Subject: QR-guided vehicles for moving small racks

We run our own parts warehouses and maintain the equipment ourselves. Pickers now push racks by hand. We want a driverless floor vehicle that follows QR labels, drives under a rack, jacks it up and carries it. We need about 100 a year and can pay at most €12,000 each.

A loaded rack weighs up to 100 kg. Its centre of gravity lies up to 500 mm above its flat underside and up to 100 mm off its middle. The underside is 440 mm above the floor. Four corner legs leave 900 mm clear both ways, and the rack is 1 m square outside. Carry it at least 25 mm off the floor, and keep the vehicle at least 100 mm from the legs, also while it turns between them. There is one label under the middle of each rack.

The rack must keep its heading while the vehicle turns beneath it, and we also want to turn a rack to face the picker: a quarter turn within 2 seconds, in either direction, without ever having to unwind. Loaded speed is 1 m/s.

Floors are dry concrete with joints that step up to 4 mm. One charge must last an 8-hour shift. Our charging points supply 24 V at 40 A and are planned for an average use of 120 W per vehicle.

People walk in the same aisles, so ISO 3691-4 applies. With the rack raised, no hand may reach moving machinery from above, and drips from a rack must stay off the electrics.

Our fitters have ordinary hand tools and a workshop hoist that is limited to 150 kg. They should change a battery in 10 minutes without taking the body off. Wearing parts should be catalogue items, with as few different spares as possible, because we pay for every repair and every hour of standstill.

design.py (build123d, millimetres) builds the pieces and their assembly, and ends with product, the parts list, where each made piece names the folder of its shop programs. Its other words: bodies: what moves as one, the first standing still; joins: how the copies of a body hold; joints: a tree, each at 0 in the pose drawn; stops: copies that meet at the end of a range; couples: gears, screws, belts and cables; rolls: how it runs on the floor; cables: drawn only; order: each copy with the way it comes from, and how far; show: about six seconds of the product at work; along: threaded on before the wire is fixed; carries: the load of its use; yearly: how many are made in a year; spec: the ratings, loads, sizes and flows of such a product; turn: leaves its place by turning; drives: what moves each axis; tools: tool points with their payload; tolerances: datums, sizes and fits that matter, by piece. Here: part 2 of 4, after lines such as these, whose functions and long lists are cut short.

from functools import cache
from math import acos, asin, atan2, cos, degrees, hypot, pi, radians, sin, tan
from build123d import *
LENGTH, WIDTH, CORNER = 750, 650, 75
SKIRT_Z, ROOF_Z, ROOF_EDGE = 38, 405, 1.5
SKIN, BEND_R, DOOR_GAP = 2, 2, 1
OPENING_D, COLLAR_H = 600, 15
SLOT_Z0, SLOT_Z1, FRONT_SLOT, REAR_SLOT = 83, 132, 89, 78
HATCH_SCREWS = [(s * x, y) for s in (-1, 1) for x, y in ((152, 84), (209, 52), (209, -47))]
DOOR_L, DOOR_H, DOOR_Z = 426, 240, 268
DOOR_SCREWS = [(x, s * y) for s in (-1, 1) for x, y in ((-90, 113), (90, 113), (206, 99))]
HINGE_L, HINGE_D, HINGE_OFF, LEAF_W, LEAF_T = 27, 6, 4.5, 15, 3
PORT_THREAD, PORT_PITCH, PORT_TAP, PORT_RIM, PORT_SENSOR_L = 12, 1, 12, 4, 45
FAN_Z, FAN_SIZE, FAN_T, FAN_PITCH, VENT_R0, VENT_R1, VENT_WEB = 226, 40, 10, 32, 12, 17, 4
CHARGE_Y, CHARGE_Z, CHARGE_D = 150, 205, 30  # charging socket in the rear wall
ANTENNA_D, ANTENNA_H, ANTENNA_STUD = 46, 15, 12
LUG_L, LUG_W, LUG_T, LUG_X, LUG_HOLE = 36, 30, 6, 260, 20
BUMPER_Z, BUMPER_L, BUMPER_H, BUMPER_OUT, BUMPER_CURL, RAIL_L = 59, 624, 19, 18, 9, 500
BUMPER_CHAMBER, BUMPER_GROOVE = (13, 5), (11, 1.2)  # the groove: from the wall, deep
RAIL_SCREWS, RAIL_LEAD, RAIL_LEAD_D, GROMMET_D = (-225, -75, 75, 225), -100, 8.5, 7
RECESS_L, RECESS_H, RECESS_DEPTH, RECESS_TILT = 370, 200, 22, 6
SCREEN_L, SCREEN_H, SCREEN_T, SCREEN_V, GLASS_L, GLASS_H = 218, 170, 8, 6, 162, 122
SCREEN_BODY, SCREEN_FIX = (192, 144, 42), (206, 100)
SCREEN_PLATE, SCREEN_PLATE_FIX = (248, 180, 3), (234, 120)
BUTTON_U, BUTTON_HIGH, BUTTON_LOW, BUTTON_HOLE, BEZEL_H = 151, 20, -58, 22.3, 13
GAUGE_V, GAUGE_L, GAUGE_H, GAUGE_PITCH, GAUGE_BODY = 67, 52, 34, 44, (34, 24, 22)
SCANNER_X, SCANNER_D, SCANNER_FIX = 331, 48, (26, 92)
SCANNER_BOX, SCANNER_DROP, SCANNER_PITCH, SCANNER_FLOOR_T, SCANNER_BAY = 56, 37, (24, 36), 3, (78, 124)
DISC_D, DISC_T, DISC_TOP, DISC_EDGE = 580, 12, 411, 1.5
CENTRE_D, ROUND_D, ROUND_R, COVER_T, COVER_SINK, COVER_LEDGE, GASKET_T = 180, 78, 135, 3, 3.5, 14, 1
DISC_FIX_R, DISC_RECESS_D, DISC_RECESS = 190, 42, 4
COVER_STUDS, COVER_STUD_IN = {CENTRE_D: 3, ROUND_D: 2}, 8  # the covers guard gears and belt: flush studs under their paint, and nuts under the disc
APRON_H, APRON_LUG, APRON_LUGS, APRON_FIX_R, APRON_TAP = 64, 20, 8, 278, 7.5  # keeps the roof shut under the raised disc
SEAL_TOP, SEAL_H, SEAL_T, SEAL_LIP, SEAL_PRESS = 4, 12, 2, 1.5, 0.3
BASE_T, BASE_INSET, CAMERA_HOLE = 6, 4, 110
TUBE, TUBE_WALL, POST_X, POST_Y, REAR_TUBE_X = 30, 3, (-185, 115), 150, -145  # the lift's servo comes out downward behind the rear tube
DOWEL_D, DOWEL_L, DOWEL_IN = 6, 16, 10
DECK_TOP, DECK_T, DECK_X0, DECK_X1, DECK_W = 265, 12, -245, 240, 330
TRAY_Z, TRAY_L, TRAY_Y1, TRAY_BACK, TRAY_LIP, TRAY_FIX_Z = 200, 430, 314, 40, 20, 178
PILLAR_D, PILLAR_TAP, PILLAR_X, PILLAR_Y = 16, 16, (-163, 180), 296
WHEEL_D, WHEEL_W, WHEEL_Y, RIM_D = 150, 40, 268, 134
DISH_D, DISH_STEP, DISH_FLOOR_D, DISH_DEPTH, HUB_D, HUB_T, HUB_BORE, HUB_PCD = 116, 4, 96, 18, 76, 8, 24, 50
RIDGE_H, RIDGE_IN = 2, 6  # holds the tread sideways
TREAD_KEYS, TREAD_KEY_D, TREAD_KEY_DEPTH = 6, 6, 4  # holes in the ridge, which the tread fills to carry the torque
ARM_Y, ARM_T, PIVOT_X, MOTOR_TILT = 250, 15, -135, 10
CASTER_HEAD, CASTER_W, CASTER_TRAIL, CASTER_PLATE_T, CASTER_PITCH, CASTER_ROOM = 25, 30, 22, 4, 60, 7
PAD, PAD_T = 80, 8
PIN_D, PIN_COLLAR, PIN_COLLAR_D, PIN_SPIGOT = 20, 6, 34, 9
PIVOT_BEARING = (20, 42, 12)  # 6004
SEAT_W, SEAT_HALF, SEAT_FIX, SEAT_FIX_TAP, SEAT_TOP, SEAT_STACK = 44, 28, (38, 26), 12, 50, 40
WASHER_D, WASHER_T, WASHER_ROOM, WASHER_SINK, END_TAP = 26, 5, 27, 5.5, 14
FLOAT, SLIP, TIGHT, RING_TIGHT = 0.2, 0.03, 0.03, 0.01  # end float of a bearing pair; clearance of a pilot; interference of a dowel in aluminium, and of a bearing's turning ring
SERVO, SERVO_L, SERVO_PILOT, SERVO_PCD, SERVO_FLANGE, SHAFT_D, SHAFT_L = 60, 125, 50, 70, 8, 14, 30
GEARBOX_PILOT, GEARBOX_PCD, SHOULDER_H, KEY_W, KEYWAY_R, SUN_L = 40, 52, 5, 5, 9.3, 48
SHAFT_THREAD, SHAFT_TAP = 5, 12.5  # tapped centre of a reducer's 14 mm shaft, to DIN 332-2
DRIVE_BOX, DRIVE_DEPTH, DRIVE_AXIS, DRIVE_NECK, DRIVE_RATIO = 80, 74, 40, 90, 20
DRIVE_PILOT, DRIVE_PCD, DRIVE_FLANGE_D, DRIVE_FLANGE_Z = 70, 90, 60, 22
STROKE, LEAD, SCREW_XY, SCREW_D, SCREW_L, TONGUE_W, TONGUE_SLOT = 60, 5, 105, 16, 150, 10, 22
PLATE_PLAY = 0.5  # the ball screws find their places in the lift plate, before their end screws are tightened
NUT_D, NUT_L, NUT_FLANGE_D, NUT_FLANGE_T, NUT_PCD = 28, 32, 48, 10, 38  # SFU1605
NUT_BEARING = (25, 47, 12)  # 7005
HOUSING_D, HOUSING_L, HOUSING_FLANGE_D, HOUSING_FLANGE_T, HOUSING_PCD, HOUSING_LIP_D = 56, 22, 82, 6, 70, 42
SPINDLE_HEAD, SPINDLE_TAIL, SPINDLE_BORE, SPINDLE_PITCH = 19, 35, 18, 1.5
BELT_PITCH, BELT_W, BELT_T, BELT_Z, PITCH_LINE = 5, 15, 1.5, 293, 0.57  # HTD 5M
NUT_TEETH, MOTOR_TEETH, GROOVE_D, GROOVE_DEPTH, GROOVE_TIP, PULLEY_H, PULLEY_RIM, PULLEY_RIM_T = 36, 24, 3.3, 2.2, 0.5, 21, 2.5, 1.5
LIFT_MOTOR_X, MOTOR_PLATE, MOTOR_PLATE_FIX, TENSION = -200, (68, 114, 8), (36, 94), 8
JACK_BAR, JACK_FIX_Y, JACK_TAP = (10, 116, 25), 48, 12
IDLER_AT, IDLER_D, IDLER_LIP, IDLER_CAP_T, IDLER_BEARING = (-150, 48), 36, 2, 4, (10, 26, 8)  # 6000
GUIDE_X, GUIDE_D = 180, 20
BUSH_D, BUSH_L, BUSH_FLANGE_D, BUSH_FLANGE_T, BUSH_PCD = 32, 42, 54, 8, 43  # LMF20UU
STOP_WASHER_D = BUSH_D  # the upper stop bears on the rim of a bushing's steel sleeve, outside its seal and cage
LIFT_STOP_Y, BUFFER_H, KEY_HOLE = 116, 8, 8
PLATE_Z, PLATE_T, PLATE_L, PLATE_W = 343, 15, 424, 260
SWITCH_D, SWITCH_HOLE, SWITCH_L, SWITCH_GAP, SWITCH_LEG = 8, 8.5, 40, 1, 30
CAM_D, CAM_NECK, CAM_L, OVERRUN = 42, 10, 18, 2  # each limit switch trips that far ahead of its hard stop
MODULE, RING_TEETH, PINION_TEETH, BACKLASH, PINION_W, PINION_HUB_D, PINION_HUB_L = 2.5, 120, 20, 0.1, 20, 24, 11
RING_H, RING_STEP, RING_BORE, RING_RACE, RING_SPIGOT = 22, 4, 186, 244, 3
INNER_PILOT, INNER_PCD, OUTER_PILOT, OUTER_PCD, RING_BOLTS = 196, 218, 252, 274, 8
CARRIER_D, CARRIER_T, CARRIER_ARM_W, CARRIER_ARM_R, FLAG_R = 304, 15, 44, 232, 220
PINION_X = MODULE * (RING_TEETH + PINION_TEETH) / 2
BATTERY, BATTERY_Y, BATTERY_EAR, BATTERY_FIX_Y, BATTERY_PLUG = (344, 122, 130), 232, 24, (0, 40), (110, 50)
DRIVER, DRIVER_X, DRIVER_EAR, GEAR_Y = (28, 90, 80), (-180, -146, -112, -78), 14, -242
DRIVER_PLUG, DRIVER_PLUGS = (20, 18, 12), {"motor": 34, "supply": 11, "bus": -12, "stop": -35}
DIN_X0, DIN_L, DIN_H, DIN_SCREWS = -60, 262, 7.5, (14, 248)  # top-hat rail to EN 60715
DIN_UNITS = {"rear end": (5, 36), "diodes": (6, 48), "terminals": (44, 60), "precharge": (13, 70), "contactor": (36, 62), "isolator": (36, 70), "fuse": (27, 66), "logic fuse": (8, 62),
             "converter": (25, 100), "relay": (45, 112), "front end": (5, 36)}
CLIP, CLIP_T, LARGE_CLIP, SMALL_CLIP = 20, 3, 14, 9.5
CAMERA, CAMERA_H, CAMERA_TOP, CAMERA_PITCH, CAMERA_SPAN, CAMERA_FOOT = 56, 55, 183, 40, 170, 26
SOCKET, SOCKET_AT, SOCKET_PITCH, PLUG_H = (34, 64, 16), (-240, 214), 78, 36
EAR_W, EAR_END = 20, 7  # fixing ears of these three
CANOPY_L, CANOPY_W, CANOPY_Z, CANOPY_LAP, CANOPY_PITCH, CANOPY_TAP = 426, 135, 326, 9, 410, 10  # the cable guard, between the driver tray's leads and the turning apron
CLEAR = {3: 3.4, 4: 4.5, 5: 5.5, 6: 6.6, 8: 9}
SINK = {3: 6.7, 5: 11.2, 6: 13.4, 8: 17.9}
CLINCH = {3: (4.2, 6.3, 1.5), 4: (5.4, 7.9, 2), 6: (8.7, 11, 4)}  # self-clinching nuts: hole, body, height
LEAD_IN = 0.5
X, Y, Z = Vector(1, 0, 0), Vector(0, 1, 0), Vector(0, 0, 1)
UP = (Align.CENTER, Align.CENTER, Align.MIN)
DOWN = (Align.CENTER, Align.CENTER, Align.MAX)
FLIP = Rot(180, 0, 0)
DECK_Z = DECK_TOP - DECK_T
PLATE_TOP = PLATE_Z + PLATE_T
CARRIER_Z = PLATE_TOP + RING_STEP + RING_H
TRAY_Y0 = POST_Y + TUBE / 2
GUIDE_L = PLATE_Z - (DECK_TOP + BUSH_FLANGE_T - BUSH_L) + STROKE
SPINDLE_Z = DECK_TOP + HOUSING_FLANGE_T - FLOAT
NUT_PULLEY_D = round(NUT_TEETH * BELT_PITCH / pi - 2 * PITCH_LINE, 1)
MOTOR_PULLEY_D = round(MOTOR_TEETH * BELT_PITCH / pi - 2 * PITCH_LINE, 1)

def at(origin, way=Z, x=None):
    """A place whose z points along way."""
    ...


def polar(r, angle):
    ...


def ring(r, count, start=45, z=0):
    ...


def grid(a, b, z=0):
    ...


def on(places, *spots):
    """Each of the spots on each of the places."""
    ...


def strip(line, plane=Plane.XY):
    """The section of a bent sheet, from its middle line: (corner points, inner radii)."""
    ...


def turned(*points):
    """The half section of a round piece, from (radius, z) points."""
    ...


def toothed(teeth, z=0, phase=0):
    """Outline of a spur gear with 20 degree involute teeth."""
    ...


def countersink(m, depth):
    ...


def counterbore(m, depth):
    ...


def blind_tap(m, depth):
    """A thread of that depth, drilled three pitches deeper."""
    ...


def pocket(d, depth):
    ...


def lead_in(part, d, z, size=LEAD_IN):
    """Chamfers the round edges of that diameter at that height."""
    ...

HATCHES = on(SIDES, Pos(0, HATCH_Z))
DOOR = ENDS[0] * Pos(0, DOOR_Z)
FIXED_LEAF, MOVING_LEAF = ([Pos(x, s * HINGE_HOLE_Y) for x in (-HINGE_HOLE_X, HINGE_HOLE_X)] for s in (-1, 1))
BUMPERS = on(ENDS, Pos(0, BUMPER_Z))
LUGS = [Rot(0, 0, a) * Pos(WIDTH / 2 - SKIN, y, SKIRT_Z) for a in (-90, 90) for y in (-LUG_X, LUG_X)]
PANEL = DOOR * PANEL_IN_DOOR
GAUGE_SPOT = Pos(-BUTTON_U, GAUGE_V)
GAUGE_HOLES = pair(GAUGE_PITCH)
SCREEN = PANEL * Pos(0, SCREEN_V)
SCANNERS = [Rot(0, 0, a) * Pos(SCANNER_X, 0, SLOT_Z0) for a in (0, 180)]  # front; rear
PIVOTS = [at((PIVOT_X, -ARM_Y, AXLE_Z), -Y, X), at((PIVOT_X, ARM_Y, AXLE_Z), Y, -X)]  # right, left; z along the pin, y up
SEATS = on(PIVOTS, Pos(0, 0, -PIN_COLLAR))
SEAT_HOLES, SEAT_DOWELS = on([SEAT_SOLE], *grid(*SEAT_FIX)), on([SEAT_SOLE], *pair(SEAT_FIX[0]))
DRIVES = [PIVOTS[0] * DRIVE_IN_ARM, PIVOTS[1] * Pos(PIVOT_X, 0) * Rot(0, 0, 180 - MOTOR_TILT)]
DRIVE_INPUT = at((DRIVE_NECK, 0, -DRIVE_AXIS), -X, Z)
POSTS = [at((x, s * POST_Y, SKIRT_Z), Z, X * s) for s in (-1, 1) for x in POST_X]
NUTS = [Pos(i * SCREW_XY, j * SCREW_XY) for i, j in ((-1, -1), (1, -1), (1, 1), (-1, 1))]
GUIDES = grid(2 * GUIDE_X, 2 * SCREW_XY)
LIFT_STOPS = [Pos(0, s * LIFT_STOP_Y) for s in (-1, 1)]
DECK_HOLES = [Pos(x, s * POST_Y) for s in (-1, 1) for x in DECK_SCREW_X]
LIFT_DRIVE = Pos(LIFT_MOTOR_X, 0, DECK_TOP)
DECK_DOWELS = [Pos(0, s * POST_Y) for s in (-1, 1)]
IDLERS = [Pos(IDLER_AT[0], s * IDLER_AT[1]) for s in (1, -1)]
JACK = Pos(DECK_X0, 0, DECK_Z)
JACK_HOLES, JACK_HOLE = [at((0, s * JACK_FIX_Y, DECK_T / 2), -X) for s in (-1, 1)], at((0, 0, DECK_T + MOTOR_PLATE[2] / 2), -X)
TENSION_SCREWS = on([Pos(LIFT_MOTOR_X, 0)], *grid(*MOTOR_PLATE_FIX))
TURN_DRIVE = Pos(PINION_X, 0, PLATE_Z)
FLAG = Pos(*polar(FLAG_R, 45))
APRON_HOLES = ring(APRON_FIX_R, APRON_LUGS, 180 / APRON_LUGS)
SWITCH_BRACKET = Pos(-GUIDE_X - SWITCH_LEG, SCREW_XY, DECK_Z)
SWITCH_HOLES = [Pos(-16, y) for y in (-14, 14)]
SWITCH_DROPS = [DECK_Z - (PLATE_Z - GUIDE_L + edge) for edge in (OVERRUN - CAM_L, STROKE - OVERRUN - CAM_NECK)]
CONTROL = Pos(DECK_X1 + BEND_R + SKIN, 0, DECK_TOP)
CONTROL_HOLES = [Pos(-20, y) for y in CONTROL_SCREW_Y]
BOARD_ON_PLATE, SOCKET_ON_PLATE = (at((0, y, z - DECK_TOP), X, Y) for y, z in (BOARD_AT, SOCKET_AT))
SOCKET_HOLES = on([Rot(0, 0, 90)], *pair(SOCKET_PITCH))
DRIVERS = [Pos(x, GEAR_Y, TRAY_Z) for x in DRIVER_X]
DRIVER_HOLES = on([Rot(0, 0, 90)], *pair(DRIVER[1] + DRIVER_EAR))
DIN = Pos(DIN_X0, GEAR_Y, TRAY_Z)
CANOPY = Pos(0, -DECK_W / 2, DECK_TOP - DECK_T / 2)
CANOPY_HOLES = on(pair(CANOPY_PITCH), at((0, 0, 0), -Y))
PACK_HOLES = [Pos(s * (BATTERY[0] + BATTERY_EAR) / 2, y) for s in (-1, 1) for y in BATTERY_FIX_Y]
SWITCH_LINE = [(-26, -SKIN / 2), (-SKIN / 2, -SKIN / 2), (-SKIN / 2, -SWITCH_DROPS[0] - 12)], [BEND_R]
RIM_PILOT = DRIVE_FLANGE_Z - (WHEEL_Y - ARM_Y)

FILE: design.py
RIM_BED = [(RIM_D / 2 + h, z) for h, z in ((0, 0), (0, RIDGE_IN), (RIDGE_H, RIDGE_IN + RIDGE_H), (RIDGE_H, WHEEL_W - RIDGE_IN - RIDGE_H), (0, WHEEL_W - RIDGE_IN), (0, WHEEL_W))]
RIM_KEYS = [Rot(0, 0, 360 * k / TREAD_KEYS) * at((RIM_D / 2 + RIDGE_H - TREAD_KEY_DEPTH, 0, WHEEL_W / 2), X) for k in range(TREAD_KEYS)]


@cache
def make_wheel_rim():
    dish, floor, pilot = DISH_D / 2, WHEEL_W - DISH_DEPTH, DRIVE_FLANGE_D / 2
    with BuildPart() as p:
        revolve(turned((HUB_BORE / 2, RIM_PILOT), (pilot, RIM_PILOT), (pilot, 0.5), (pilot + 0.5, 0), *RIM_BED, (dish + 1, WHEEL_W), (dish, WHEEL_W - 1), (dish, WHEEL_W - DISH_STEP),
                       (dish - DISH_STEP, WHEEL_W - DISH_STEP), (DISH_FLOOR_D / 2, floor), (HUB_BORE / 2, floor)), Axis.Z)
        with Locations(*RIM_KEYS):
            Cylinder(TREAD_KEY_D / 2, TREAD_KEY_DEPTH + 1, align=UP, mode=Mode.SUBTRACT)
        with Locations(*ring(HUB_PCD / 2, 6, 0)):
            Hole(CLEAR[6] / 2)
    return p.part


@cache
def make_tread():
    r = WHEEL_D / 2
    with BuildPart() as p:
        revolve(turned((r - 2, 0), (r, 2), (r, WHEEL_W - 2), (r - 2, WHEEL_W), *RIM_BED[::-1]), Axis.Z)
        with Locations(*RIM_KEYS):
            Cylinder(TREAD_KEY_D / 2, TREAD_KEY_DEPTH + 1, align=UP)
    return p.part


@cache
def make_hub_plate():
    with BuildPart() as p:
        Cylinder(HUB_D / 2, HUB_T, align=UP)
        Hole(HUB_BORE / 2)
        with Locations(*ring(HUB_PCD / 2, 6, 0)):
            Hole(CLEAR[6] / 2)
    return p.part


# ======== Lift

@cache
def make_deck():
    with BuildPart() as p:
        with BuildSketch() as s:
            with Locations(((DECK_X0 + DECK_X1) / 2, 0)):
                Rectangle(DECK_X1 - DECK_X0, DECK_W)
            with Locations((DECK_X0, 0)):
                Rectangle(2 * (LIFT_MOTOR_X - DECK_X0 + SERVO / 2 + 6), SERVO + 10, mode=Mode.SUBTRACT)
            fillet(s.vertices(), 6)
            with Locations((PINION_X, 12)):
                RectangleRounded(SERVO + 10, SERVO + 34, 6, mode=Mode.SUBTRACT)
            Circle(80, mode=Mode.SUBTRACT)
        extrude(amount=-DECK_T)
        with Locations(*NUTS):
            Hole(HOUSING_D / 2)
        with Locations(*GUIDES):
            Hole(BUSH_D / 2)
        lead_in(p, HOUSING_D, 0)
        lead_in(p, BUSH_D, 0)
        with Locations(*on(NUTS, *ring(HOUSING_PCD / 2, 4)), *on(GUIDES, *ring(BUSH_PCD / 2, 4))):
            Hole(5 / 2)
        with Locations(*on([LIFT_DRIVE], *grid(*MOTOR_PLATE_FIX)), *IDLERS, *on([SWITCH_BRACKET], *SWITCH_HOLES), *on([CONTROL], *CONTROL_HOLES)):
            Hole(6 / 2)
        with Locations(*DECK_HOLES, *LIFT_STOPS):
            Hole(CLEAR[6] / 2)
        with Locations(*DECK_DOWELS):
            Hole((DOWEL_D + SLIP) / 2)
        with Locations(*on([Pos(0, 0, -DECK_TOP) * JACK], *JACK_HOLES)):
            blind_tap(5, JACK_TAP)
        with Locations(*on([Pos(0, 0, -DECK_TOP) * CANOPY], *CANOPY_HOLES)):
            blind_tap(5, CANOPY_TAP)
    return p.part


HOUSING_FLOOR = HOUSING_FLANGE_T - 2 * NUT_BEARING[2] - FLOAT


@cache
def make_nut_housing():
    r, seat, top = (HOUSING_D - SLIP) / 2, NUT_BEARING[1] / 2, HOUSING_FLANGE_T
    with BuildPart() as p:
        revolve(turned((seat + 0.5, top), (HOUSING_FLANGE_D / 2, top), (HOUSING_FLANGE_D / 2, 0), (r, 0), (r, 1 - HOUSING_L), (r - 1, -HOUSING_L),
                       (HOUSING_LIP_D / 2, -HOUSING_L), (HOUSING_LIP_D / 2, HOUSING_FLOOR), (seat, HOUSING_FLOOR), (seat, top - 0.5)), Axis.Z)
        with Locations(*ring(HOUSING_PCD / 2, 4)):
            Hole(CLEAR[5] / 2)
    return p.part


@cache
def make_bearing_retainer():
    with BuildPart() as p:
        Cylinder(HOUSING_FLANGE_D / 2, SKIN, align=UP)
        Hole(HOUSING_LIP_D / 2)
        with Locations(*ring(HOUSING_PCD / 2, 4)):
            Hole(CLEAR[5] / 2)
    return p.part


SPINDLE_RELIEF = (22.6, -23, -26.15)  # diameter, from, to; the thread below it is M25 x 1.5, for a KM5 nut
NUT_SOCKET = SPINDLE_HEAD - (NUT_L - PULLEY_H) - 0.5


@cache
def make_nut_spindle():
    r, head, nut, (relief, z0, z1) = NUT_BEARING[0] / 2, NUT_FLANGE_D / 2, NUT_D / 2, SPINDLE_RELIEF
    journal = r + RING_TIGHT / 2
    with BuildPart() as p:
        revolve(turned((nut + 0.5, SPINDLE_HEAD), (head, SPINDLE_HEAD), (head, 4), (r + 3, 4), (r + 3, 0), (journal, 0), (journal, z0), (relief / 2, z0), (relief / 2, z1), (r, z1), (r, 1 - SPINDLE_TAIL),
                       (r - 1, -SPINDLE_TAIL), (SPINDLE_BORE / 2, -SPINDLE_TAIL), (SPINDLE_BORE / 2, NUT_SOCKET), (nut, NUT_SOCKET), (nut, SPINDLE_HEAD - 0.5)), Axis.Z)
        with Locations(*ring(NUT_PCD / 2, 4)):
            Hole(5 / 2)
    return p.part


@cache
def make_motor_plate():
    """The jack screw draws it back along its slots to tension the belt, to 100 N a span."""
    with BuildPart() as p:
        with BuildSketch():
            RectangleRounded(*MOTOR_PLATE[:2], 6)
            with Locations(*grid(*MOTOR_PLATE_FIX)):
                SlotCenterToCenter(TENSION, CLEAR[6], mode=Mode.SUBTRACT)
        extrude(amount=MOTOR_PLATE[2])
        Hole(GEARBOX_PILOT / 2)
        with Locations(*ring(GEARBOX_PCD / 2, 4)):
            Hole(CLEAR[5] / 2)
        with Locations(at((-MOTOR_PLATE[0] / 2, 0, MOTOR_PLATE[2] / 2), -X)):
            pocket(4, MOTOR_PLATE[0] / 2)
    return p.part


@cache
def make_jack_bar():
    """Bridges the deck's slot behind the motor plate."""
    with BuildPart() as p:
        Box(*JACK_BAR, align=(Align.MAX, Align.CENTER, Align.MIN))
        with Locations(*JACK_HOLES):
            Hole(CLEAR[5] / 2)
        with Locations(JACK_HOLE):
            Hole(CLEAR[4] / 2)
    return p.part


IDLER_Z, IDLER_STACK = BELT_Z - DECK_TOP, 2 * IDLER_BEARING[2]


@cache
def make_idler_post():
    r, top = IDLER_BEARING[0] / 2, IDLER_Z + IDLER_STACK - 0.3
    with BuildPart() as p:
        revolve(turned((CLEAR[6] / 2, 0), (10, 0), (10, IDLER_Z - 3), (r + 2, IDLER_Z - 3), (r + 2, IDLER_Z), (r, IDLER_Z), (r, top - 0.5), (r - 0.5, top), (CLEAR[6] / 2, top)), Axis.Z)
    return p.part


@cache
def make_idler_cap():
    with BuildPart() as p:
        Cylinder(IDLER_BEARING[0] / 2 + 2, IDLER_CAP_T, align=UP)
        Hole(CLEAR[6] / 2)
    return p.part


@cache
def make_idler_roller():
    r, seat, top = IDLER_D / 2, (IDLER_BEARING[1] - RING_TIGHT) / 2, IDLER_STACK + IDLER_LIP
    with BuildPart() as p:
        revolve(turned((seat + 0.5, -IDLER_LIP), (r, -IDLER_LIP), (r, top), (seat - 2, top), (seat - 2, IDLER_STACK), (seat, IDLER_STACK), (seat, 0.5 - IDLER_LIP)), Axis.Z)
    return p.part


@cache
def make_guide_shaft():
    r = GUIDE_D / 2
    with BuildPart() as p:
        revolve(turned((0, 0), (r - 0.5, 0), (r, -0.5), (r, 1 - GUIDE_L), (r - 1, -GUIDE_L), (0, -GUIDE_L)), Axis.Z)
        with Locations(Pos(0, 0, 0), Pos(0, 0, -GUIDE_L) * FLIP):
            blind_tap(6, END_TAP)
    return p.part


@cache
def make_switch_cam():
    """Ends one guide shaft: its neck is the upper stop, its head passes both limit switches."""
    with BuildPart() as p:
        Cylinder(STOP_WASHER_D / 2, CAM_NECK, align=UP)
        with Locations((0, 0, CAM_NECK)):
            Cylinder(CAM_D / 2, CAM_L - CAM_NECK, align=UP)
        lead_in(p, CAM_D, CAM_L)
        with Locations((0, 0, CAM_L)):
            countersink(6, CAM_L)
    return p.part


@cache
def make_switch_bracket():
    with BuildPart() as p:
        extrude(strip(SWITCH_LINE, Plane.XZ), amount=23, both=True)
        with Locations(*SWITCH_HOLES):
            pocket(CLEAR[6], SKIN)
        with Locations(*[at((0, 0, -drop), X) for drop in SWITCH_DROPS]):
            pocket(SWITCH_HOLE, SKIN)
    return p.part


@cache
def make_lift_plate():
    with BuildPart() as p:
        with BuildSketch() as s:
            Rectangle(PLATE_L, PLATE_W)
            with Locations(FLAG):
                Rectangle(28, 28)
                Rectangle(28, 40, align=(Align.CENTER, Align.MAX))
            fillet(s.vertices(), 10)
        extrude(amount=PLATE_T)
        Hole(INNER_PILOT / 2)
        lead_in(p, INNER_PILOT, PLATE_T)
        with BuildSketch():
            with Locations(*NUTS):
                SlotOverall(TONGUE_SLOT, TONGUE_W + PLATE_PLAY)
        extrude(amount=PLATE_T, mode=Mode.SUBTRACT)
        with Locations(*GUIDES):
            Hole(CLEAR[6] / 2)
        with Locations(*on(NUTS + GUIDES, Pos(0, 0, PLATE_T))):
            pocket(WASHER_ROOM, WASHER_SINK)
        with Locations((PINION_X, 0)):
            Hole(GEARBOX_PILOT / 2)
            with Locations(*ring(GEARBOX_PCD / 2, 4, z=PLATE_T)):
                counterbore(5, PLATE_T)
        with Locations(*ring(INNER_PCD / 2, RING_BOLTS, 180 / RING_BOLTS)):
            Hole(8 / 2)
        with Locations(*TENSION_SCREWS[2:]):
            Hole(KEY_HOLE / 2)
        with Locations(FLAG):
            Hole(SWITCH_HOLE / 2)
    return p.part


# ======== Turn

@cache
def make_pinion():
    """Its keyway is to DIN 6885"""
    with BuildPart() as p:
        extrude(toothed(PINION_TEETH), amount=PINION_W, dir=Z)
        Cylinder(PINION_HUB_D / 2, PINION_HUB_L, align=DOWN)
        with Locations((0, 0, PINION_W)):
            CounterBoreHole(SHAFT_D / 2, WASHER_ROOM / 2, WASHER_SINK, PINION_W + PINION_HUB_L)
        lead_in(p, SHAFT_D, -PINION_HUB_L)
        Box(KEYWAY_R, KEY_W, 3 * PINION_W, align=(Align.MIN, Align.CENTER, Align.CENTER), mode=Mode.SUBTRACT)
    return p.part


@cache
def make_disc_carrier():
    """Four arms from the gear ring to the disc's fasteners"""
    with BuildPart() as p:
        with BuildSketch() as s:
            Circle(CARRIER_D / 2)
            with PolarLocations(0, 2, 45, 180):
                SlotOverall(2 * CARRIER_ARM_R, CARRIER_ARM_W)
            fillet([v for v in s.vertices() if abs(hypot(v.X, v.Y) - CARRIER_D / 2) < 0.1 and abs(v.Y) > 1], 20)
        extrude(amount=CARRIER_T)
        Hole(OUTER_PILOT / 2)
        with Locations(*ring(OUTER_PCD / 2, RING_BOLTS, 180 / RING_BOLTS, CARRIER_T)):
            counterbore(8, CARRIER_T)
        with Locations(*ring(DISC_FIX_R, 4)):
            Hole(8 / 2)
        with Locations(FLAG):
            Hole(6 / 2)
    return p.part


def cover_holes(d):
    return ring(d / 2 - COVER_STUD_IN, COVER_STUDS[d], 0)


ROUNDS = [Rot(0, 0, a) * Pos(ROUND_R, 0) for a in (60, 180, 300)]  # their studs lie inside and outside the carrier's ring
COVER_FIXINGS = cover_holes(CENTRE_D) + on(ROUNDS, *cover_holes(ROUND_D))


@cache
def make_disc():
    with BuildPart() as p:
        Cylinder(DISC_D / 2, DISC_T, align=DOWN)
        lead_in(p, DISC_D, 0, DISC_EDGE)
        CounterBoreHole(CENTRE_D / 2 - COVER_LEDGE, CENTRE_D / 2, COVER_SINK + GASKET_T, DISC_T)
        with Locations(*ROUNDS):
            CounterBoreHole(ROUND_D / 2 - COVER_LEDGE, ROUND_D / 2, COVER_SINK + GASKET_T, DISC_T)
        with Locations(*COVER_FIXINGS):
            Hole(CLEAR[4] / 2)
        with Locations(*on(APRON_HOLES, Pos(0, 0, -DISC_T) * FLIP)):
            blind_tap(4, APRON_TAP)
        with Locations(*ring(DISC_FIX_R, 4)):
            pocket(DISC_RECESS_D, DISC_RECESS)
        with Locations(*ring(DISC_FIX_R, 4, z=-DISC_RECESS)):
            countersink(8, DISC_T)
    return p.part


@cache
def make_disc_cover(d):
    with BuildPart() as p:
        Cylinder(d / 2 - 0.4, COVER_T, align=UP)
        with Locations(*cover_holes(d)):
            Hole(4 / 2)
    return p.part


@cache
def make_cover_gasket(d):
    """Stuck under a cover, round its studs"""
    with BuildPart() as p:
        Cylinder(d / 2 - 0.5, GASKET_T, align=UP)
        Hole(d / 2 - COVER_LEDGE)
        with Locations(*cover_holes(d)):
            Hole(CLEAR[4] / 2)
    return p.part


@cache
def make_disc_apron():
    """Flush with the disc's rim, so that no edge passes the roof's on the way down"""
    with BuildPart() as p:
        Cylinder(DISC_D / 2, APRON_H, align=UP)
        Hole(DISC_D / 2 - SKIN)
    return p.part


@cache
def make_apron_lug():
    """x from the lift axis"""
    with BuildPart() as p:
        with BuildSketch() as s:
            with Locations((APRON_FIX_R - APRON_LUG / 2, 0)):
                Rectangle(2 * APRON_LUG, APRON_LUG, align=(Align.MIN, Align.CENTER))
            fillet(s.vertices().group_by(Axis.X)[0], 5)
            Circle(DISC_D / 2 - SKIN, mode=Mode.INTERSECT)
        extrude(amount=SKIN)
        with Locations((APRON_FIX_R, 0)):
            Hole(CLEAR[4] / 2)
    return p.part


# ======== Standard parts

def hex_socket(across, top, depth):
    with BuildSketch(Plane.XY.offset(top - depth)) as s:
        RegularPolygon(across / 2, 6, major_radius=False)
    return s.sketch


@cache
def make_cap_screw(m, length):
    head, key = {4: (7, 3), 5: (8.5, 4), 6: (10, 5), 8: (13, 6)}[m]
    with BuildPart() as p:
        Cylinder(m / 2, length, align=DOWN)
        Cylinder(head / 2, m, align=UP)
        extrude(hex_socket(key, m, 0.55 * m), amount=m, mode=Mode.SUBTRACT)
    return p.part


@cache
def make_button_screw(m, length):
    head, high, key = {3: (5.7, 1.65, 2), 4: (7.6, 2.2, 2.5), 5: (9.5, 2.75, 3), 6: (10.5, 3.3, 4)}[m]
    with BuildPart() as p:
        revolve(turned((0, -length), (m / 2, -length), (m / 2, 0), (head / 2, 0), (head / 2, 0.15 * high), (0.43 * head, 0.5 * high), (0.24 * head, high), (0, high)), Axis.Z)
        extrude(hex_socket(key, high, 0.6 * high), amount=m, mode=Mode.SUBTRACT)
    return p.part


@cache
def make_flat_screw(m, length):
    with BuildPart() as p:
        revolve(turned((0, -length), (m / 2, -length), (m / 2, (m - SINK[m]) / 2), (SINK[m] / 2, 0), (0, 0)), Axis.Z)
        extrude(hex_socket({3: 2, 5: 3, 6: 4, 8: 5}[m], 0, 0.44 * m), amount=m, mode=Mode.SUBTRACT)
    return p.part


@cache
def make_hex_bolt(m, length):
    across, high = {4: (7, 2.8), 6: (10, 4)}[m]
    with BuildPart() as p:
        Cylinder(m / 2, length, align=DOWN)
        extrude(hex_socket(across, high, high), amount=high)
    return p.part


@cache
def make_stud(m, length):
    with BuildPart() as p:
        Cylinder(m / 2, length, align=UP)
        lead_in(p, m, length)
    return p.part


@cache
def make_set_screw(m, length):
    with BuildPart() as p:
        Cylinder(m / 2, length, align=DOWN)
        extrude(hex_socket(m / 2, 0, 2.3), amount=m, mode=Mode.SUBTRACT)
    return p.part


@cache
def make_ring(bore, outside, width):
    """Washers, bearing rings, rivet nuts and standoffs."""
    with BuildPart() as p:
        Cylinder(outside / 2, width, align=UP)
        Hole(bore / 2)
    return p.part


@cache
def make_dowel(d, length):
    with BuildPart() as p:
        Cylinder(d / 2, length, align=UP)
        chamfer(p.edges().filter_by(GeomType.CIRCLE), LEAD_IN)
    return p.part


@cache
def make_hex_nut(bore, across, high):
    with BuildPart() as p:
        extrude(hex_socket(across, high, high), amount=high)
        Hole(bore / 2)
    return p.part


@cache
def make_nylon_nut():
    with BuildPart() as p:
        extrude(hex_socket(7, 3.2, 3.2), amount=3.2)
        Cylinder(6.6 / 2, 5, align=UP)
        Hole(4 / 2)
    return p.part


@cache
def make_clinch_nut(m):
    hole, body, high = CLINCH[m]
    with BuildPart() as p:
        revolve(turned((m / 2, -0.9), (hole / 2, -0.9), (hole / 2, 0), (body / 2, 0), (body / 2, high), (m / 2, high)), Axis.Z)
    return p.part


@cache
def make_grommet():
    r = GROMMET_D / 2
    with BuildPart() as p:
        revolve(turned((2, 1.5), (r, 1.5), (r + 0.5, 0), (r, 0), (r, -SKIN), (r + 2, -SKIN), (r + 2, -SKIN - 1.5), (2, -SKIN - 1.5)), Axis.Z)
    return p.part


@cache
def make_roof_seal():
    """Stuck into the collar; its lip wipes the apron."""
    out, tip, web, lip = OPENING_D / 2, DISC_D / 2 - SEAL_PRESS, OPENING_D / 2 - SEAL_T, -SEAL_T - SEAL_LIP
    with BuildPart() as p:
        revolve(turned((out, 0), (out, -SEAL_H), (web, -SEAL_H), (web, -SEAL_T), (tip, lip - SEAL_LIP), (tip, lip), (web, 0)), Axis.Z)
    return p.part


@cache
def make_cable_clip(d):
    """A tie round a bundle of that diameter, on its base; x along the cables."""
    with BuildPart() as p:
        Box(CLIP, CLIP, CLIP_T, align=UP)
        with Locations((0, 0, CLIP_T + d / 2 + 0.5)):
            Cylinder(d / 2 + 1.2, 4.8, rotation=(0, 90, 0))
            Cylinder(d / 2, 4.8, rotation=(0, 90, 0), mode=Mode.SUBTRACT)
    return p.part


@cache
def make_lock_nut():
    with BuildPart() as p:
        revolve(turned((12.5, 0), (16, 0), (19, -2), (19, -7), (12.5, -7)), Axis.Z)
        with PolarLocations(19, 4):
            Box(4, 5, 20, mode=Mode.SUBTRACT)
    return p.part



@cache
def make_servo_case():
    with BuildPart() as p:
        with BuildSketch():
            RectangleRounded(SERVO, SERVO, 4)
        extrude(amount=-SERVO_L)
        Cylinder(SERVO_PILOT / 2 - 0.01, 3, align=UP)
        lead_in(p, SERVO_PILOT - 0.02, 3)
        with Locations(*ring(SERVO_PCD / 2 + 1, 4, z=-SERVO_FLANGE)):
            Box(13, 13, SERVO_L, align=DOWN, mode=Mode.SUBTRACT)
        with Locations(*ring(SERVO_PCD / 2, 4)):
            Hole(CLEAR[5] / 2)
        with Locations((0, SERVO / 2, 20 - SERVO_L)):
            Box(32, 12, 26, align=(Align.CENTER, Align.MIN, Align.CENTER))  # power and encoder sockets
        revolve(turned((0, 4), (7.1, 4), (7.1, -14), (18, -14), (18, -70), (7.1, -70), (7.1, -112), (0, -112)), Axis.Z, mode=Mode.SUBTRACT)
    return p.part


@cache
def make_servo_rotor():
    r = SHAFT_D / 2
    with BuildPart() as p:
        revolve(turned((0, SHAFT_L), (r - 0.5, SHAFT_L), (r, SHAFT_L - 0.5), (r, -14.1), (17.5, -14.1), (17.5, -69.9), (r, -69.9), (r, -111), (0, -111)), Axis.Z)
    return p.part


CLAMP_SCREW = at((12, 4, 11), Y)


def servo_adapter():
    """The square block that takes a servo; z points into the reducer."""
    with BuildPart() as p:
        with BuildSketch():
            RectangleRounded(SERVO, SERVO, 4)
        extrude(amount=24)
        Cylinder(SERVO_PILOT / 2, 3.5, align=UP, mode=Mode.SUBTRACT)
        with Locations(*ring(SERVO_PCD / 2, 4)):
            Hole(5 / 2, 12)
        with Locations(CLAMP_SCREW * up(SERVO / 2)):
            pocket(9, SERVO / 2)  # for the key of the clamp screw
    return p.part


@cache
def make_reducer_input(length):
    """Clamping sleeve for the servo's shaft, and the first gear's stub."""
    with BuildPart() as p:
        revolve(turned((SHAFT_D / 2, 4), (18, 4), (18, 18), (11, 18), (11, 34), (7, 34), (7, length), (0, length), (0, SHAFT_L + 1), (SHAFT_D / 2, SHAFT_L + 1)), Axis.Z)
        Box(20, 1.5, 28, align=(Align.MIN, Align.CENTER, Align.MIN), mode=Mode.SUBTRACT)
        with Locations(CLAMP_SCREW):
            Cylinder(7.5 / 2, 20, align=UP, mode=Mode.SUBTRACT)
            pocket(CLEAR[4], 4)
            pocket(4, 20)
    return p.part


def input_room(length):
    return turned((0, 0), (20, 0), (20, 18.1), (11.1, 18.1), (11.1, 34.1), (7.1, 34.1), (7.1, length + 2), (0, length + 2))


@cache
def make_planetary_housing(length):
    with BuildPart() as p:
        Cylinder(SERVO / 2, length - 24, align=DOWN)
        Cylinder(GEARBOX_PILOT / 2 - 0.01, 3, align=UP)
        lead_in(p, GEARBOX_PILOT - 0.02, 3)
        add(Pos(0, 0, -length) * servo_adapter())
        revolve(Pos(0, 0, -length) * input_room(37), Axis.Z, mode=Mode.SUBTRACT)
        revolve(turned((0, 4), (8.6, 4), (8.6, -4), (18.1, -4), (18.1, 38 - length), (0, 38 - length)), Axis.Z, mode=Mode.SUBTRACT)
        with Locations(*ring(GEARBOX_PCD / 2, 4)):
            pocket(5, 12)
    return p.part


@cache
def make_planetary_output(length, shaft):
    r = SHAFT_D / 2 - 0.005
    with BuildPart() as p:
        revolve(turned((0, shaft), (r - 0.5, shaft), (r, shaft - 0.5), (r, SHOULDER_H), (8.5, SHOULDER_H), (8.5, -4.1), (18, -4.1), (18, 38.1 - length), (7.1, 38.1 - length), (7.1, SUN_L + 0.1 - length), (0, SUN_L + 0.1 - length)), Axis.Z)
        with Locations((r - 1, 0, SHOULDER_H + 2)):
            Box(3, KEY_W - 0.02, shaft - SHOULDER_H - 4, align=(Align.MIN, Align.CENTER, Align.MIN))  # key
        with Locations((0, 0, shaft)):
            pocket(SHAFT_THREAD, SHAFT_TAP)
    return p.part


DRIVE_INPUT_L = DRIVE_NECK - DRIVE_FLANGE_D / 2 - 1


@cache
def make_drive_housing():
    with BuildPart() as p:
        with BuildSketch():
            RectangleRounded(DRIVE_BOX, DRIVE_BOX, 5)
        extrude(amount=-DRIVE_DEPTH)
        Cylinder(DRIVE_PILOT / 2 - 0.01, 12, align=UP)
        lead_in(p, DRIVE_PILOT - 0.02, 12, 1)
        with Locations(DRIVE_INPUT * Pos(0, 0, 24)):
            Cylinder(SERVO / 2 - 2, DRIVE_NECK - DRIVE_BOX / 2 - 24, align=UP)
        add(DRIVE_INPUT * servo_adapter())
        revolve(DRIVE_INPUT * input_room(DRIVE_INPUT_L), Axis(DRIVE_INPUT.position, X), mode=Mode.SUBTRACT)
        with Locations((0, 0, 12)):
            pocket(DRIVE_FLANGE_D + 0.2, 68)
        with Locations(*ring(DRIVE_PCD / 2, 4)):
            pocket(6, 12)
    return p.part


@cache
def make_drive_output():
    with BuildPart() as p:
        with Locations((0, 0, DRIVE_FLANGE_Z)):
            Cylinder(DRIVE_FLANGE_D / 2 - 0.01, DRIVE_FLANGE_Z + 55.9, align=DOWN)
            with Locations(*ring(HUB_PCD / 2, 6, 0)):
                pocket(6, 12)
    return p.part


@cache
def make_caster_plate():
    with BuildPart() as p:
        with BuildSketch():
            RectangleRounded(PAD - 2, PAD - 2, 8)
        extrude(amount=-CASTER_PLATE_T)
        Cylinder(28, 10, align=DOWN)
        Cylinder(8, 19, align=DOWN)
        with Locations(*grid(CASTER_PITCH, CASTER_PITCH)):
            Hole(CLEAR[6] / 2)
    return p.part


def caster_axle(d):
    return Pos(-CASTER_TRAIL, 0, -CASTER_HEAD - d / 2)


@cache
def make_caster_fork(d):
    x, _, z = caster_axle(d).position
    with BuildPart() as p:
        with BuildSketch(Plane.XZ) as s:
            Polygon((20, -16), (-24, -16), (x - 14, z - 12), (x + 8, z - 12), align=None)
            fillet(s.vertices().group_by(Axis.Y)[0], 10)
        extrude(amount=CASTER_W / 2 + 4, both=True)
        with Locations((0, 0, -20)):
            Box(2 * d, CASTER_W + 1, d, align=DOWN, mode=Mode.SUBTRACT)
        with Locations((0, 0, -10.1)):
            Cylinder(28, 7, align=DOWN)
        Hole(8.05)
        with Locations(caster_axle(d)):
            Cylinder(5, CASTER_W + 14, rotation=(90, 0, 0))
    return p.part


@cache
def make_caster_wheel(d):
    with BuildPart() as p:
        Cylinder(d / 2, CASTER_W, rotation=(90, 0, 0))
        fillet(p.edges().filter_by(GeomType.CIRCLE), 5)
        Cylinder(5.05, CASTER_W, rotation=(90, 0, 0), mode=Mode.SUBTRACT)
    return p.part


@cache
def make_ball_nut():
    with BuildPart() as p:
        with BuildSketch():
            Circle(NUT_FLANGE_D / 2)
            Rectangle(NUT_FLANGE_D, 40, mode=Mode.INTERSECT)
        extrude(amount=NUT_FLANGE_T)
        Cylinder(NUT_D / 2 - 0.01, NUT_L, align=DOWN)
        Hole(SCREW_D / 2 + 0.05)
        with Locations(*ring(NUT_PCD / 2, 4)):
            Hole(CLEAR[5] / 2)
    return p.part


@cache
def make_ball_screw():
    """Its upper end comes machined to a tongue, which keeps it from turning. The ball track isn't drawn"""
    with BuildPart() as p:
        Cylinder(SCREW_D / 2, SCREW_L - PIN_SPIGOT, align=DOWN)
        with BuildSketch():
            Circle(SCREW_D / 2)
            Rectangle(SCREW_D, TONGUE_W, mode=Mode.INTERSECT)
        extrude(amount=PIN_SPIGOT)
        chamfer(p.edges().group_by(Axis.Z)[-1], 2 * LEAD_IN)
        with Locations((0, 0, PIN_SPIGOT)):
            pocket(6, 14)
    return p.part


@cache
def make_ball_bushing():
    with BuildPart() as p:
        Cylinder(BUSH_FLANGE_D / 2, BUSH_FLANGE_T, align=UP)
        Cylinder(BUSH_D / 2 - 0.01, BUSH_L - BUSH_FLANGE_T, align=DOWN)
        Hole(GUIDE_D / 2 + 0.02)
        with Locations(*ring(BUSH_PCD / 2, 4)):
            Hole(CLEAR[5] / 2)
    return p.part


@cache
def make_buffer():
    with BuildPart() as p:
        Cylinder(PILLAR_D / 2, BUFFER_H, align=UP)
        Cylinder(6 / 2, 10, align=DOWN)
    return p.part


PULLEY_HUB = BELT_Z - (PULLEY_H - BELT_W) / 2 - DECK_TOP - SHOULDER_H
SET_SCREW = at((0, SHAFT_D / 2 + 6, 12), Y)

def grooved(d, teeth):
    """Outline of a hobbed HTD 5M pulley: round grooves that flare into rounded tips."""
    r, reach = d / 2, GROOVE_D / 2 + GROOVE_TIP
    groove, tip = r - GROOVE_DEPTH + GROOVE_D / 2, r - GROOVE_TIP  # radii of the arcs' centres
    half = degrees(acos((groove ** 2 + tip ** 2 - reach ** 2) / (2 * groove * tip)))
    edges = []
    for k in range(teeth):
        a = 360 * k / teeth
        flanks = [Vector(polar(groove, a)) * (GROOVE_TIP / reach) + Vector(polar(tip, a + s * half)) * (1 - GROOVE_TIP / reach) for s in (-1, 1)]
        edges += [Edge.make_tangent_arc(polar(r, a + s * half), polar(1, a + s * (half - 90)), flank) for s, flank in zip((-1, 1), flanks)]
        edges.append(Edge.make_three_point_arc(flanks[0], polar(r - GROOVE_DEPTH, a), flanks[1]))
        edges.append(Edge.make_three_point_arc(*[polar(r, a + b) for b in (half, 180 / teeth, 360 / teeth - half)]))
    return Face(Wire(edges))


def pulley_rim(d, teeth):
    with BuildPart() as p:
        extrude(grooved(d, teeth), amount=PULLEY_H, dir=Z)
        with Locations((0, 0, 0), (0, 0, PULLEY_H - PULLEY_RIM_T)):
            Cylinder(d / 2 + PULLEY_RIM, PULLEY_RIM_T, align=UP)
    return p.part


@cache
def make_nut_pulley():
    with BuildPart() as p:
        add(pulley_rim(NUT_PULLEY_D, NUT_TEETH))
        Hole(NUT_D / 2)
        lead_in(p, NUT_D, PULLEY_H)
        with Locations(*ring(NUT_PCD / 2, 4)):
            Hole(CLEAR[5] / 2)
    return p.part


@cache
def make_motor_pulley():
    with BuildPart() as p:
        Cylinder(14, PULLEY_HUB, align=UP)
        add(Pos(0, 0, PULLEY_HUB) * pulley_rim(MOTOR_PULLEY_D, MOTOR_TEETH))
        Hole(SHAFT_D / 2)
        Box(KEYWAY_R, KEY_W, 100, align=(Align.MIN, Align.CENTER, Align.CENTER), mode=Mode.SUBTRACT)
        with Locations(SET_SCREW):
            Hole(5 / 2, 8)
    return p.part


def belt_line(out):
    """The belt's run, that far out from its toothed face: round the four nuts, nine teeth on each, and between the two idlers round the motor pulley."""
    left, right = ((p.position, -IDLER_D / 2 - BELT_T) for p in IDLERS)
    wheels = [*[(n.position, NUT_PULLEY_D / 2) for n in NUTS], left, (Vector(LIFT_MOTOR_X, 0), MOTOR_PULLEY_D / 2), right]
    runs = []
    for (a, ra), (b, rb) in zip(wheels, wheels[1:] + wheels[:1]):
        angle = atan2((b - a).Y, (b - a).X) - acos((ra - rb) / (b - a).length)
        normal = Vector(cos(angle), sin(angle))
        runs.append((a + normal * (ra + out), b + normal * (rb + out)))
    return Wire([e for (a, b), (c, _) in zip(runs, runs[1:] + runs[:1]) for e in (Edge.make_line(a, b), Edge.make_tangent_arc(b, b - a, c))])


@cache
def make_belt():
    """Drawn without its teeth"""
    with BuildPart() as p:
        extrude(Face(belt_line(BELT_T), [belt_line(0)]), amount=BELT_W, dir=Z)
    return p.part


@cache
def make_slewing_inner():
    bore, race = RING_BORE / 2, RING_RACE / 2
    with BuildPart() as p:
        revolve(turned((bore, -RING_SPIGOT), (INNER_PILOT / 2 - 0.03, -RING_SPIGOT), (INNER_PILOT / 2 - 0.03, 0), (race, 0), (race, 9), (race + 4, 13), (race, 17), (race, RING_H), (bore, RING_H)), Axis.Z)
        with Locations(*ring(INNER_PCD / 2, RING_BOLTS, 180 / RING_BOLTS)):
            Hole(CLEAR[8] / 2)
    return p.part


@cache
def make_slewing_outer():
    race = RING_RACE / 2 + 0.1
    with BuildPart() as p:
        extrude(toothed(RING_TEETH, RING_STEP, 180 / RING_TEETH), amount=RING_H, dir=Z)
        with Locations((0, 0, RING_STEP + RING_H)):
            Cylinder(OUTER_PILOT / 2 - 0.03, RING_SPIGOT, align=UP)
            with Locations(*ring(OUTER_PCD / 2, RING_BOLTS, 180 / RING_BOLTS)):
                pocket(8, 16)
        lead_in(p, OUTER_PILOT - 0.06, RING_STEP + RING_H + RING_SPIGOT)
        revolve(turned((0, 0), (race, 0), (race, 9), (race + 4, 13), (race, 17), (race, 2 * RING_H), (0, 2 * RING_H)), Axis.Z, mode=Mode.SUBTRACT)
    return p.part


@cache
def make_hinge_leaf(moving):
    """x along the pin; the leaves lie behind the sheet, the knuckle shows."""
    s, step = 1 if moving else -1, HINGE_L / 5
    with BuildPart() as p:
        with Locations((0, s * (LEAF_W + 3.2) / 2, -SKIN)):
            Box(HINGE_L, LEAF_W - 3.2, LEAF_T, align=DOWN)
        for k in (-1, 1) if moving else (-2, 0, 2):
            with Locations((k * step, 0, 0)):
                Cylinder(HINGE_D / 2, step - 0.2 * moving, rotation=(0, 90, 0))
            with Locations((k * step, s * 2.2, -1)):
                Box(step - 0.2 * moving, 2.4, SKIN + LEAF_T - 1, align=DOWN)
        Cylinder(1.5 + 0.05 * moving, HINGE_L, rotation=(0, 90, 0), mode=Mode.SUBTRACT if moving else Mode.ADD)
        with Locations(*(MOVING_LEAF if moving else FIXED_LEAF)):
            Hole(3 / 2)
    return p.part


@cache
def make_contact_edge():
    """Hollow rubber profile on a T foot, with a groove along each flank; its free ends follow the corners a little."""
    flank, (groove, deep) = BUMPER_H / 2, BUMPER_GROOVE
    half = [(7.4, 3.1), (7.4, 6.4), (4.4, 6.4), (4.4, 8), (flank, 8), (flank, groove - deep), (flank - deep, groove), (flank, groove + deep), (flank, BUMPER_OUT - 5), (6, BUMPER_OUT)]
    a, b = RAIL_L / 2 + 2, BUMPER_L / 2
    with BuildPart() as p:
        with BuildLine() as path:
            Line((-a, 0, 0), (a, 0, 0))
            for s in (-1, 1):
                TangentArc((s * a, 0, 0), (s * b, 0, -BUMPER_CURL), tangent=(s, 0, 0))
        with BuildSketch(Plane.YZ) as s:
            Polygon(*half, *[(-x, y) for x, y in half[::-1]], align=None)
            fillet(s.vertices().group_by(Axis.Y)[-1], 3)
            with Locations((0, BUMPER_OUT - BUMPER_CHAMBER[1])):
                SlotOverall(*BUMPER_CHAMBER, mode=Mode.SUBTRACT)
        sweep(path=path.wire())
    return p.part


@cache
def make_screen():
    with BuildPart() as p:
        with BuildSketch():
            RectangleRounded(SCREEN_L, SCREEN_H, 5)
        extrude(amount=SCREEN_T)
        chamfer(p.edges().group_by(Axis.Z)[-1], 1.5)
        with BuildSketch():
            RectangleRounded(*SCREEN_BODY[:2], 3)
        extrude(amount=-SCREEN_BODY[2])
        with Locations((0, 0, SCREEN_T)):
            Box(GLASS_L, GLASS_H, 2, align=DOWN, mode=Mode.SUBTRACT)
        with Locations(*grid(*SCREEN_FIX)):
            Hole(4 / 2, 6.5)
    return p.part


@cache
def make_screen_glass():
    with BuildPart() as p:
        Box(GLASS_L, GLASS_H, 1, align=UP)
    return p.part


@cache
def make_gauge():
    a, b = GAUGE_L / 2, GAUGE_H / 2
    with BuildPart() as p:
        with BuildSketch() as s:
            Polygon((a, -4), (a, 4), (a - 8, b), (8 - a, b), (-a, 4), (-a, -4), (8 - a, -b), (a - 8, -b), align=None)
            fillet(s.vertices(), 3)
        extrude(amount=3)
        Box(*GAUGE_BODY, align=DOWN)
        with Locations((0, 2, 3)):
            Box(26, 7, 0.6, align=DOWN, mode=Mode.SUBTRACT)  # bar display
        with Locations(*GAUGE_HOLES):
            Hole(CLEAR[3] / 2)
    return p.part


@cache
def make_button_body():
    with BuildPart() as p:
        revolve(turned((0, -42), (10, -42), (10, -14), (11, -14), (11, 0), (14.5, 0), (14.5, BEZEL_H - 1), (13.5, BEZEL_H), (11.5, BEZEL_H), (11.5, 6), (0, 6)), Axis.Z)
    return p.part


@cache
def make_button_cap(kind):
    top = {"stop": [(11.5, 20), (20, 21), (20, 28), (17, 31), (8, 33), (0, 33.5)], "start": [(11.5, 14), (10, 15), (0, 15)],
           "selector": [(11.5, BEZEL_H), (14, BEZEL_H), (13.5, 21), (0, 21)], "buzzer": [(11.5, BEZEL_H), (14, BEZEL_H), (13.5, 19), (12, 21), (0, 21)]}[kind]
    with BuildPart() as p:
        revolve(turned((0, 6), (11.5, 6), *top), Axis.Z)
        if kind == "selector":
            with BuildSketch(Plane.XY.offset(21)):
                RectangleRounded(8, 27, 3, rotation=-35)
            extrude(amount=12, taper=4)
        if kind == "buzzer":
            with Locations(*ring(7, 6, z=21), Pos(0, 0, 21)):
                pocket(3, 1.5)
    return p.part


@cache
def make_scanner():
    with BuildPart() as p:
        with Locations((0, 0, -SCANNER_DROP)):
            Box(SCANNER_BOX, SCANNER_BOX, SCANNER_DROP - 4, align=UP)
        r = SCANNER_D / 2
        revolve(turned((0, -4), (r + 2, -4), (r + 2, 4), (r, 5), (r - 2, 42), (r - 4, 44), (0, 44)), Axis.Z)
        with Locations(*grid(*SCANNER_PITCH, -SCANNER_DROP)):
            Hole(4 / 2, 8)
    return p.part


@cache
def make_fan():
    with BuildPart() as p:
        with BuildSketch():
            RectangleRounded(FAN_SIZE, FAN_SIZE, 3)
            Circle(19, mode=Mode.SUBTRACT)
            Circle(VENT_R0 - 1)
            with PolarLocations(15, 7):
                Rectangle(10, 3, rotation=25)
            with GridLocations(FAN_PITCH, FAN_PITCH, 2, 2):
                Circle(3 / 2, mode=Mode.SUBTRACT)
        extrude(amount=-FAN_T)
    return p.part


@cache
def make_speaker():
    with BuildPart() as p:
        revolve(turned((0, -6), (8, -6), (22, 0), (25, 0), (25, -3), (15, -11), (15, -20), (0, -20)), Axis.Z)
    return p.part


@cache
def make_side_sensor():
    with BuildPart() as p:
        Cylinder(PORT_THREAD / 2, PORT_SENSOR_L, align=DOWN)
        lead_in(p, PORT_THREAD, 0)
    return p.part


@cache
def make_antenna():
    """The whole radome stands outside the steel, in the rear recess; only its hollow stud passes the wall."""
    with BuildPart() as p:
        Cylinder(ANTENNA_D / 2, ANTENNA_H, align=UP)
        fillet(p.edges().group_by(Axis.Z)[-1], 6)
        Cylinder(PORT_THREAD / 2, ANTENNA_STUD, align=DOWN)
    return p.part


@cache
def make_charge_socket():
    """Its contacts are sleeves, deep behind holes that no finger or key enters."""
    r, face = CHARGE_D / 2, 4
    with BuildPart() as p:
        revolve(turned((0, face), (r + 4, face), (r + 4, 0), (r, 0), (r, -14), (r - 2, -14), (r - 2, -32), (0, -32)), Axis.Z)
        with Locations(*ring(6, 2, 0, face)):
            pocket(4.2, 24)  # poles
        with Locations(*ring(8, 2, 90, face)):
            pocket(1.7, 24)  # pilot contacts, which close last
        with Locations((0, r - 2, face)):
            Box(4, 3, 10, align=DOWN, mode=Mode.SUBTRACT)  # keyway
    return p.part


@cache
def make_proximity_switch():
    with BuildPart() as p:
        Cylinder(SWITCH_D / 2, SWITCH_L, align=DOWN)
    return p.part


@cache
def make_camera():
    with BuildPart() as p:
        Box(CAMERA, CAMERA, CAMERA_H - 15, align=DOWN)
        revolve(turned((0, -40), (36, -40), (36, -CAMERA_H), (20, -CAMERA_H), (16, -45), (12, -45), (12, -CAMERA_H), (0, -CAMERA_H)), Axis.Z)  # ring light and lens
        with Locations(*grid(CAMERA_PITCH, CAMERA_PITCH)):
            pocket(4, 8)
    return p.part


@cache
def make_battery():
    with BuildPart() as p:
        Box(*BATTERY, align=UP)
        fillet(p.edges().filter_by(Axis.Z), 6)
        Box(BATTERY[0] + 2 * BATTERY_EAR, BATTERY[1] - 12, SKIN, align=UP)  # mounting ears
        with Locations(*PACK_HOLES):
            Hole(CLEAR[6] / 2)
        with Locations(*[(s * BATTERY_PLUG[0], BATTERY[1] / 2, BATTERY_PLUG[1]) for s in (-1, 1)]):
            Box(48, 16, 18, align=(Align.CENTER, Align.MIN, Align.CENTER))  # keyed plugs for charge and load, facing the hatch
        with Locations((0, BATTERY[1] / 2, BATTERY[2] - 40)):
            Box(116, 26, 10, align=(Align.CENTER, Align.MIN, Align.CENTER))  # handle
            Box(100, 20, 10, align=(Align.CENTER, Align.MIN, Align.CENTER), mode=Mode.SUBTRACT)
    return p.part


@cache
def make_driver():
    """Book form, with all its plugs on top, where a hand reaches them through the hatch."""
    w, d, h = DRIVER
    with BuildPart() as p:
        Box(w, d, h, align=UP)
        Box(w, d + 2 * DRIVER_EAR, 2, align=UP)
        with Locations(*DRIVER_HOLES):
            Hole(CLEAR[4] / 2)
        with Locations((0, -d / 2, 10)):
            with GridLocations(6, 0, 4, 1):
                Box(3, 24, h - 20, align=UP, mode=Mode.SUBTRACT)  # cooling fins
        with Locations(*[(0, y, h) for y in DRIVER_PLUGS.values()]):
            Box(*DRIVER_PLUG, align=UP)
    return p.part


@cache
def make_din_rail():
    half = [(13.5, 0), (13.5, DIN_H - 1), (17.5, DIN_H - 1), (17.5, DIN_H), (12.5, DIN_H), (12.5, 1)]
    with BuildPart() as p:
        with BuildSketch(Plane.YZ):
            Polygon(*half, *[(-x, y) for x, y in half[::-1]], align=None)
        extrude(amount=DIN_L, dir=X)
        with Locations(*[(x, 0) for x in DIN_SCREWS]):
            Hole(CLEAR[4] / 2)
    return p.part


@cache
def make_din_unit(name):
    """A housing that clips over the rail's lips, with terminals on both shoulders."""
    w, h = DIN_UNITS[name]
    half = [(17.6, DIN_H), (17.6, DIN_H - 1.1), (16.9, DIN_H - 1.1), (17.6, 3), (44, 3), (44, h - 18), (22, h - 18), (22, h)]
    with BuildPart() as p:
        with BuildSketch(Plane.YZ):
            Polygon(*half, *[(-x, y) for x, y in half[::-1]], align=None)
        extrude(amount=w / 2, both=True)
        if name == "isolator":
            with Locations((0, 4, h)):
                Box(w - 6, 8, 9, align=UP)
    return p.part


@cache
def make_eared_box(size, pitch, angle=0):
    """The Wi-Fi module, the charge relay and the shell's socket."""
    with BuildPart() as p:
        Box(*size, align=UP)
        with BuildSketch():
            RectangleRounded(pitch + 2 * EAR_END, EAR_W, 3, rotation=angle)
            with PolarLocations(pitch / 2, 2, angle):
                Circle(CLEAR[4] / 2, mode=Mode.SUBTRACT)
        extrude(amount=2)
    return p.part


@cache
def make_shell_plug():
    with BuildPart() as p:
        Box(*SOCKET[:2], PLUG_H, align=UP)
        chamfer(p.edges().group_by(Axis.Z)[-1], 2)
    return p.part


# ======== Where the screws and small parts sit

def up(z):
    return Pos(0, 0, z)


def under(z):
    return Pos(0, 0, z) * FLIP


PIN_WASHERS = on(PIVOTS, up(ARM_T - WASHER_SINK))
SEAT_WASHERS = on(SEATS, under(-FLOAT - SEAT_STACK))
TOP_WASHERS = on(NUTS + GUIDES, up(PLATE_TOP - WASHER_SINK))
STOP_WASHERS = on(GUIDES, under(PLATE_Z - GUIDE_L))
SWITCH_CAM = STOP_WASHERS.pop(1)
PINION = TURN_DRIVE * up(SHOULDER_H + PINION_HUB_L)
PINION_WASHER = PINION * up(PINION_W - WASHER_SINK)
WASHERS = PIN_WASHERS + SEAT_WASHERS + TOP_WASHERS
PIVOT_BEARINGS = on(SEATS, up(-FLOAT - SEAT_STACK), up(-FLOAT - PIVOT_BEARING[2]))
NUT_BEARINGS = on(NUTS, up(SPINDLE_Z - 2 * NUT_BEARING[2]), up(SPINDLE_Z - NUT_BEARING[2]))
BALL_NUTS = on(NUTS, up(SPINDLE_Z + SPINDLE_HEAD + PULLEY_H))
IDLER_PLACES = on(IDLERS, up(BELT_Z))
MOTOR_PULLEY = LIFT_DRIVE * up(SHOULDER_H)
LIMIT_SWITCHES = [SWITCH_BRACKET * at((0, 0, -drop), X) for drop in SWITCH_DROPS]
SWITCH_OUT = SWITCH_LEG - CAM_D / 2 - SWITCH_GAP
ZERO_SWITCH = FLAG * up(CARRIER_Z - 6 - SWITCH_GAP)
SCANNER_BRACKETS = on(SCANNERS, under(-SCANNER_FLOOR_T))
DOOR_FIXINGS = on(HATCHES, *map(Pos, HATCH_SCREWS)) + on([DOOR], *map(Pos, DOOR_SCREWS))
CHEEKS = [at((x, 0, 0), X, Y) for x in (-RECESS_L / 2 - SKIN, RECESS_L / 2)]
SHELL_FIXINGS = on(LUGS, Pos(-LUG_HOLE, 0) * under(-BASE_T))
BOARD_PLACE, SOCKET_PLACE = CONTROL * BOARD_ON_PLATE, CONTROL * SOCKET_ON_PLATE
TRAY_FIXINGS = on(POSTS, at((0, TUBE / 2, TRAY_FIX_Z - SKIRT_Z), Y))
RAIL_FIXINGS = on(BUMPERS, *[Pos(x, 0) for x in RAIL_SCREWS])
PANEL_FIXINGS = on([SCREEN], *grid(*SCREEN_PLATE_FIX)) + on([PANEL * GAUGE_SPOT], *GAUGE_HOLES)
GEAR_FIXINGS = on(DRIVERS, *DRIVER_HOLES) + on([DIN], *[Pos(x, 0) for x in DIN_SCREWS]) + on([SOCKET_PLACE], *SOCKET_HOLES)
REDUCER_CLIPS = [p * at((0, s * DRIVE_BOX / 2, -DRIVE_AXIS), Y * s, X) for p, s in zip(DRIVES, (1, -1))]
TRAY_CLIPS = [at((x, -TRAY_Y0, TRAY_FIX_Z), Y, Z) for x in DRIVER_X[1:3]]
POST_CLIP, CAMERA_CLIP = at((POST_X[0] - TUBE / 2, -POST_Y, 215), -X, -Y), at((-6, 45, CAMERA_TOP + SKIN), Z, Y)
DOOR_CLIP, ROOF_CLIP = at((LENGTH / 2 - SKIN, -200, DOOR_Z - 40), -X, Z), at((315, -215, ROOF_Z - SKIN), -Z, -X)
WALL_CLIP, EAVE_CLIPS = at((SKIN - LENGTH / 2, -232, 300), X, Z), [at((x, -312, ROOF_Z - SKIN), -Z, X) for x in (-130, 130)]
LEAD_CLIPS, SWITCH_CLIPS = [at((225, y, DECK_Z), -Z, -Y) for y in (70, -85)], [at((x, -52, DECK_Z), -Z, -X) for x in (100, -100)]
ZERO_CLIP, FLOOR_CLIP = at((228, 65, DECK_TOP + SKIN), Z, Y), at((298, -110, SLOT_Z0 - SCANNER_FLOOR_T), -Z, -Y)
HOOD_CLIPS = [at((x, y, SLOT_Z1 + SKIN), Z, -Y) for x, y in ((302, 130), (302, -130), (-361, -150))]
FRAME_TUBES = [at((sum(POST_X) / 2, s * POST_Y, SKIRT_Z + TUBE / 2), X, Y) for s in (-1, 1)] + [at((x, 0, SKIRT_Z + TUBE / 2), Y, -X) for x in (REAR_TUBE_X, POST_X[1])]
DOWELS = on(SEATS, *on(SEAT_DOWELS, up(-DOWEL_IN))) + on(DECK_DOWELS, up(DECK_Z - DOWEL_L / 2))
APRON_LUG_PLACES = [Rot(0, 0, 360 * (k + 0.5) / APRON_LUGS) * up(DISC_TOP - DISC_T - SKIN) for k in range(APRON_LUGS)]
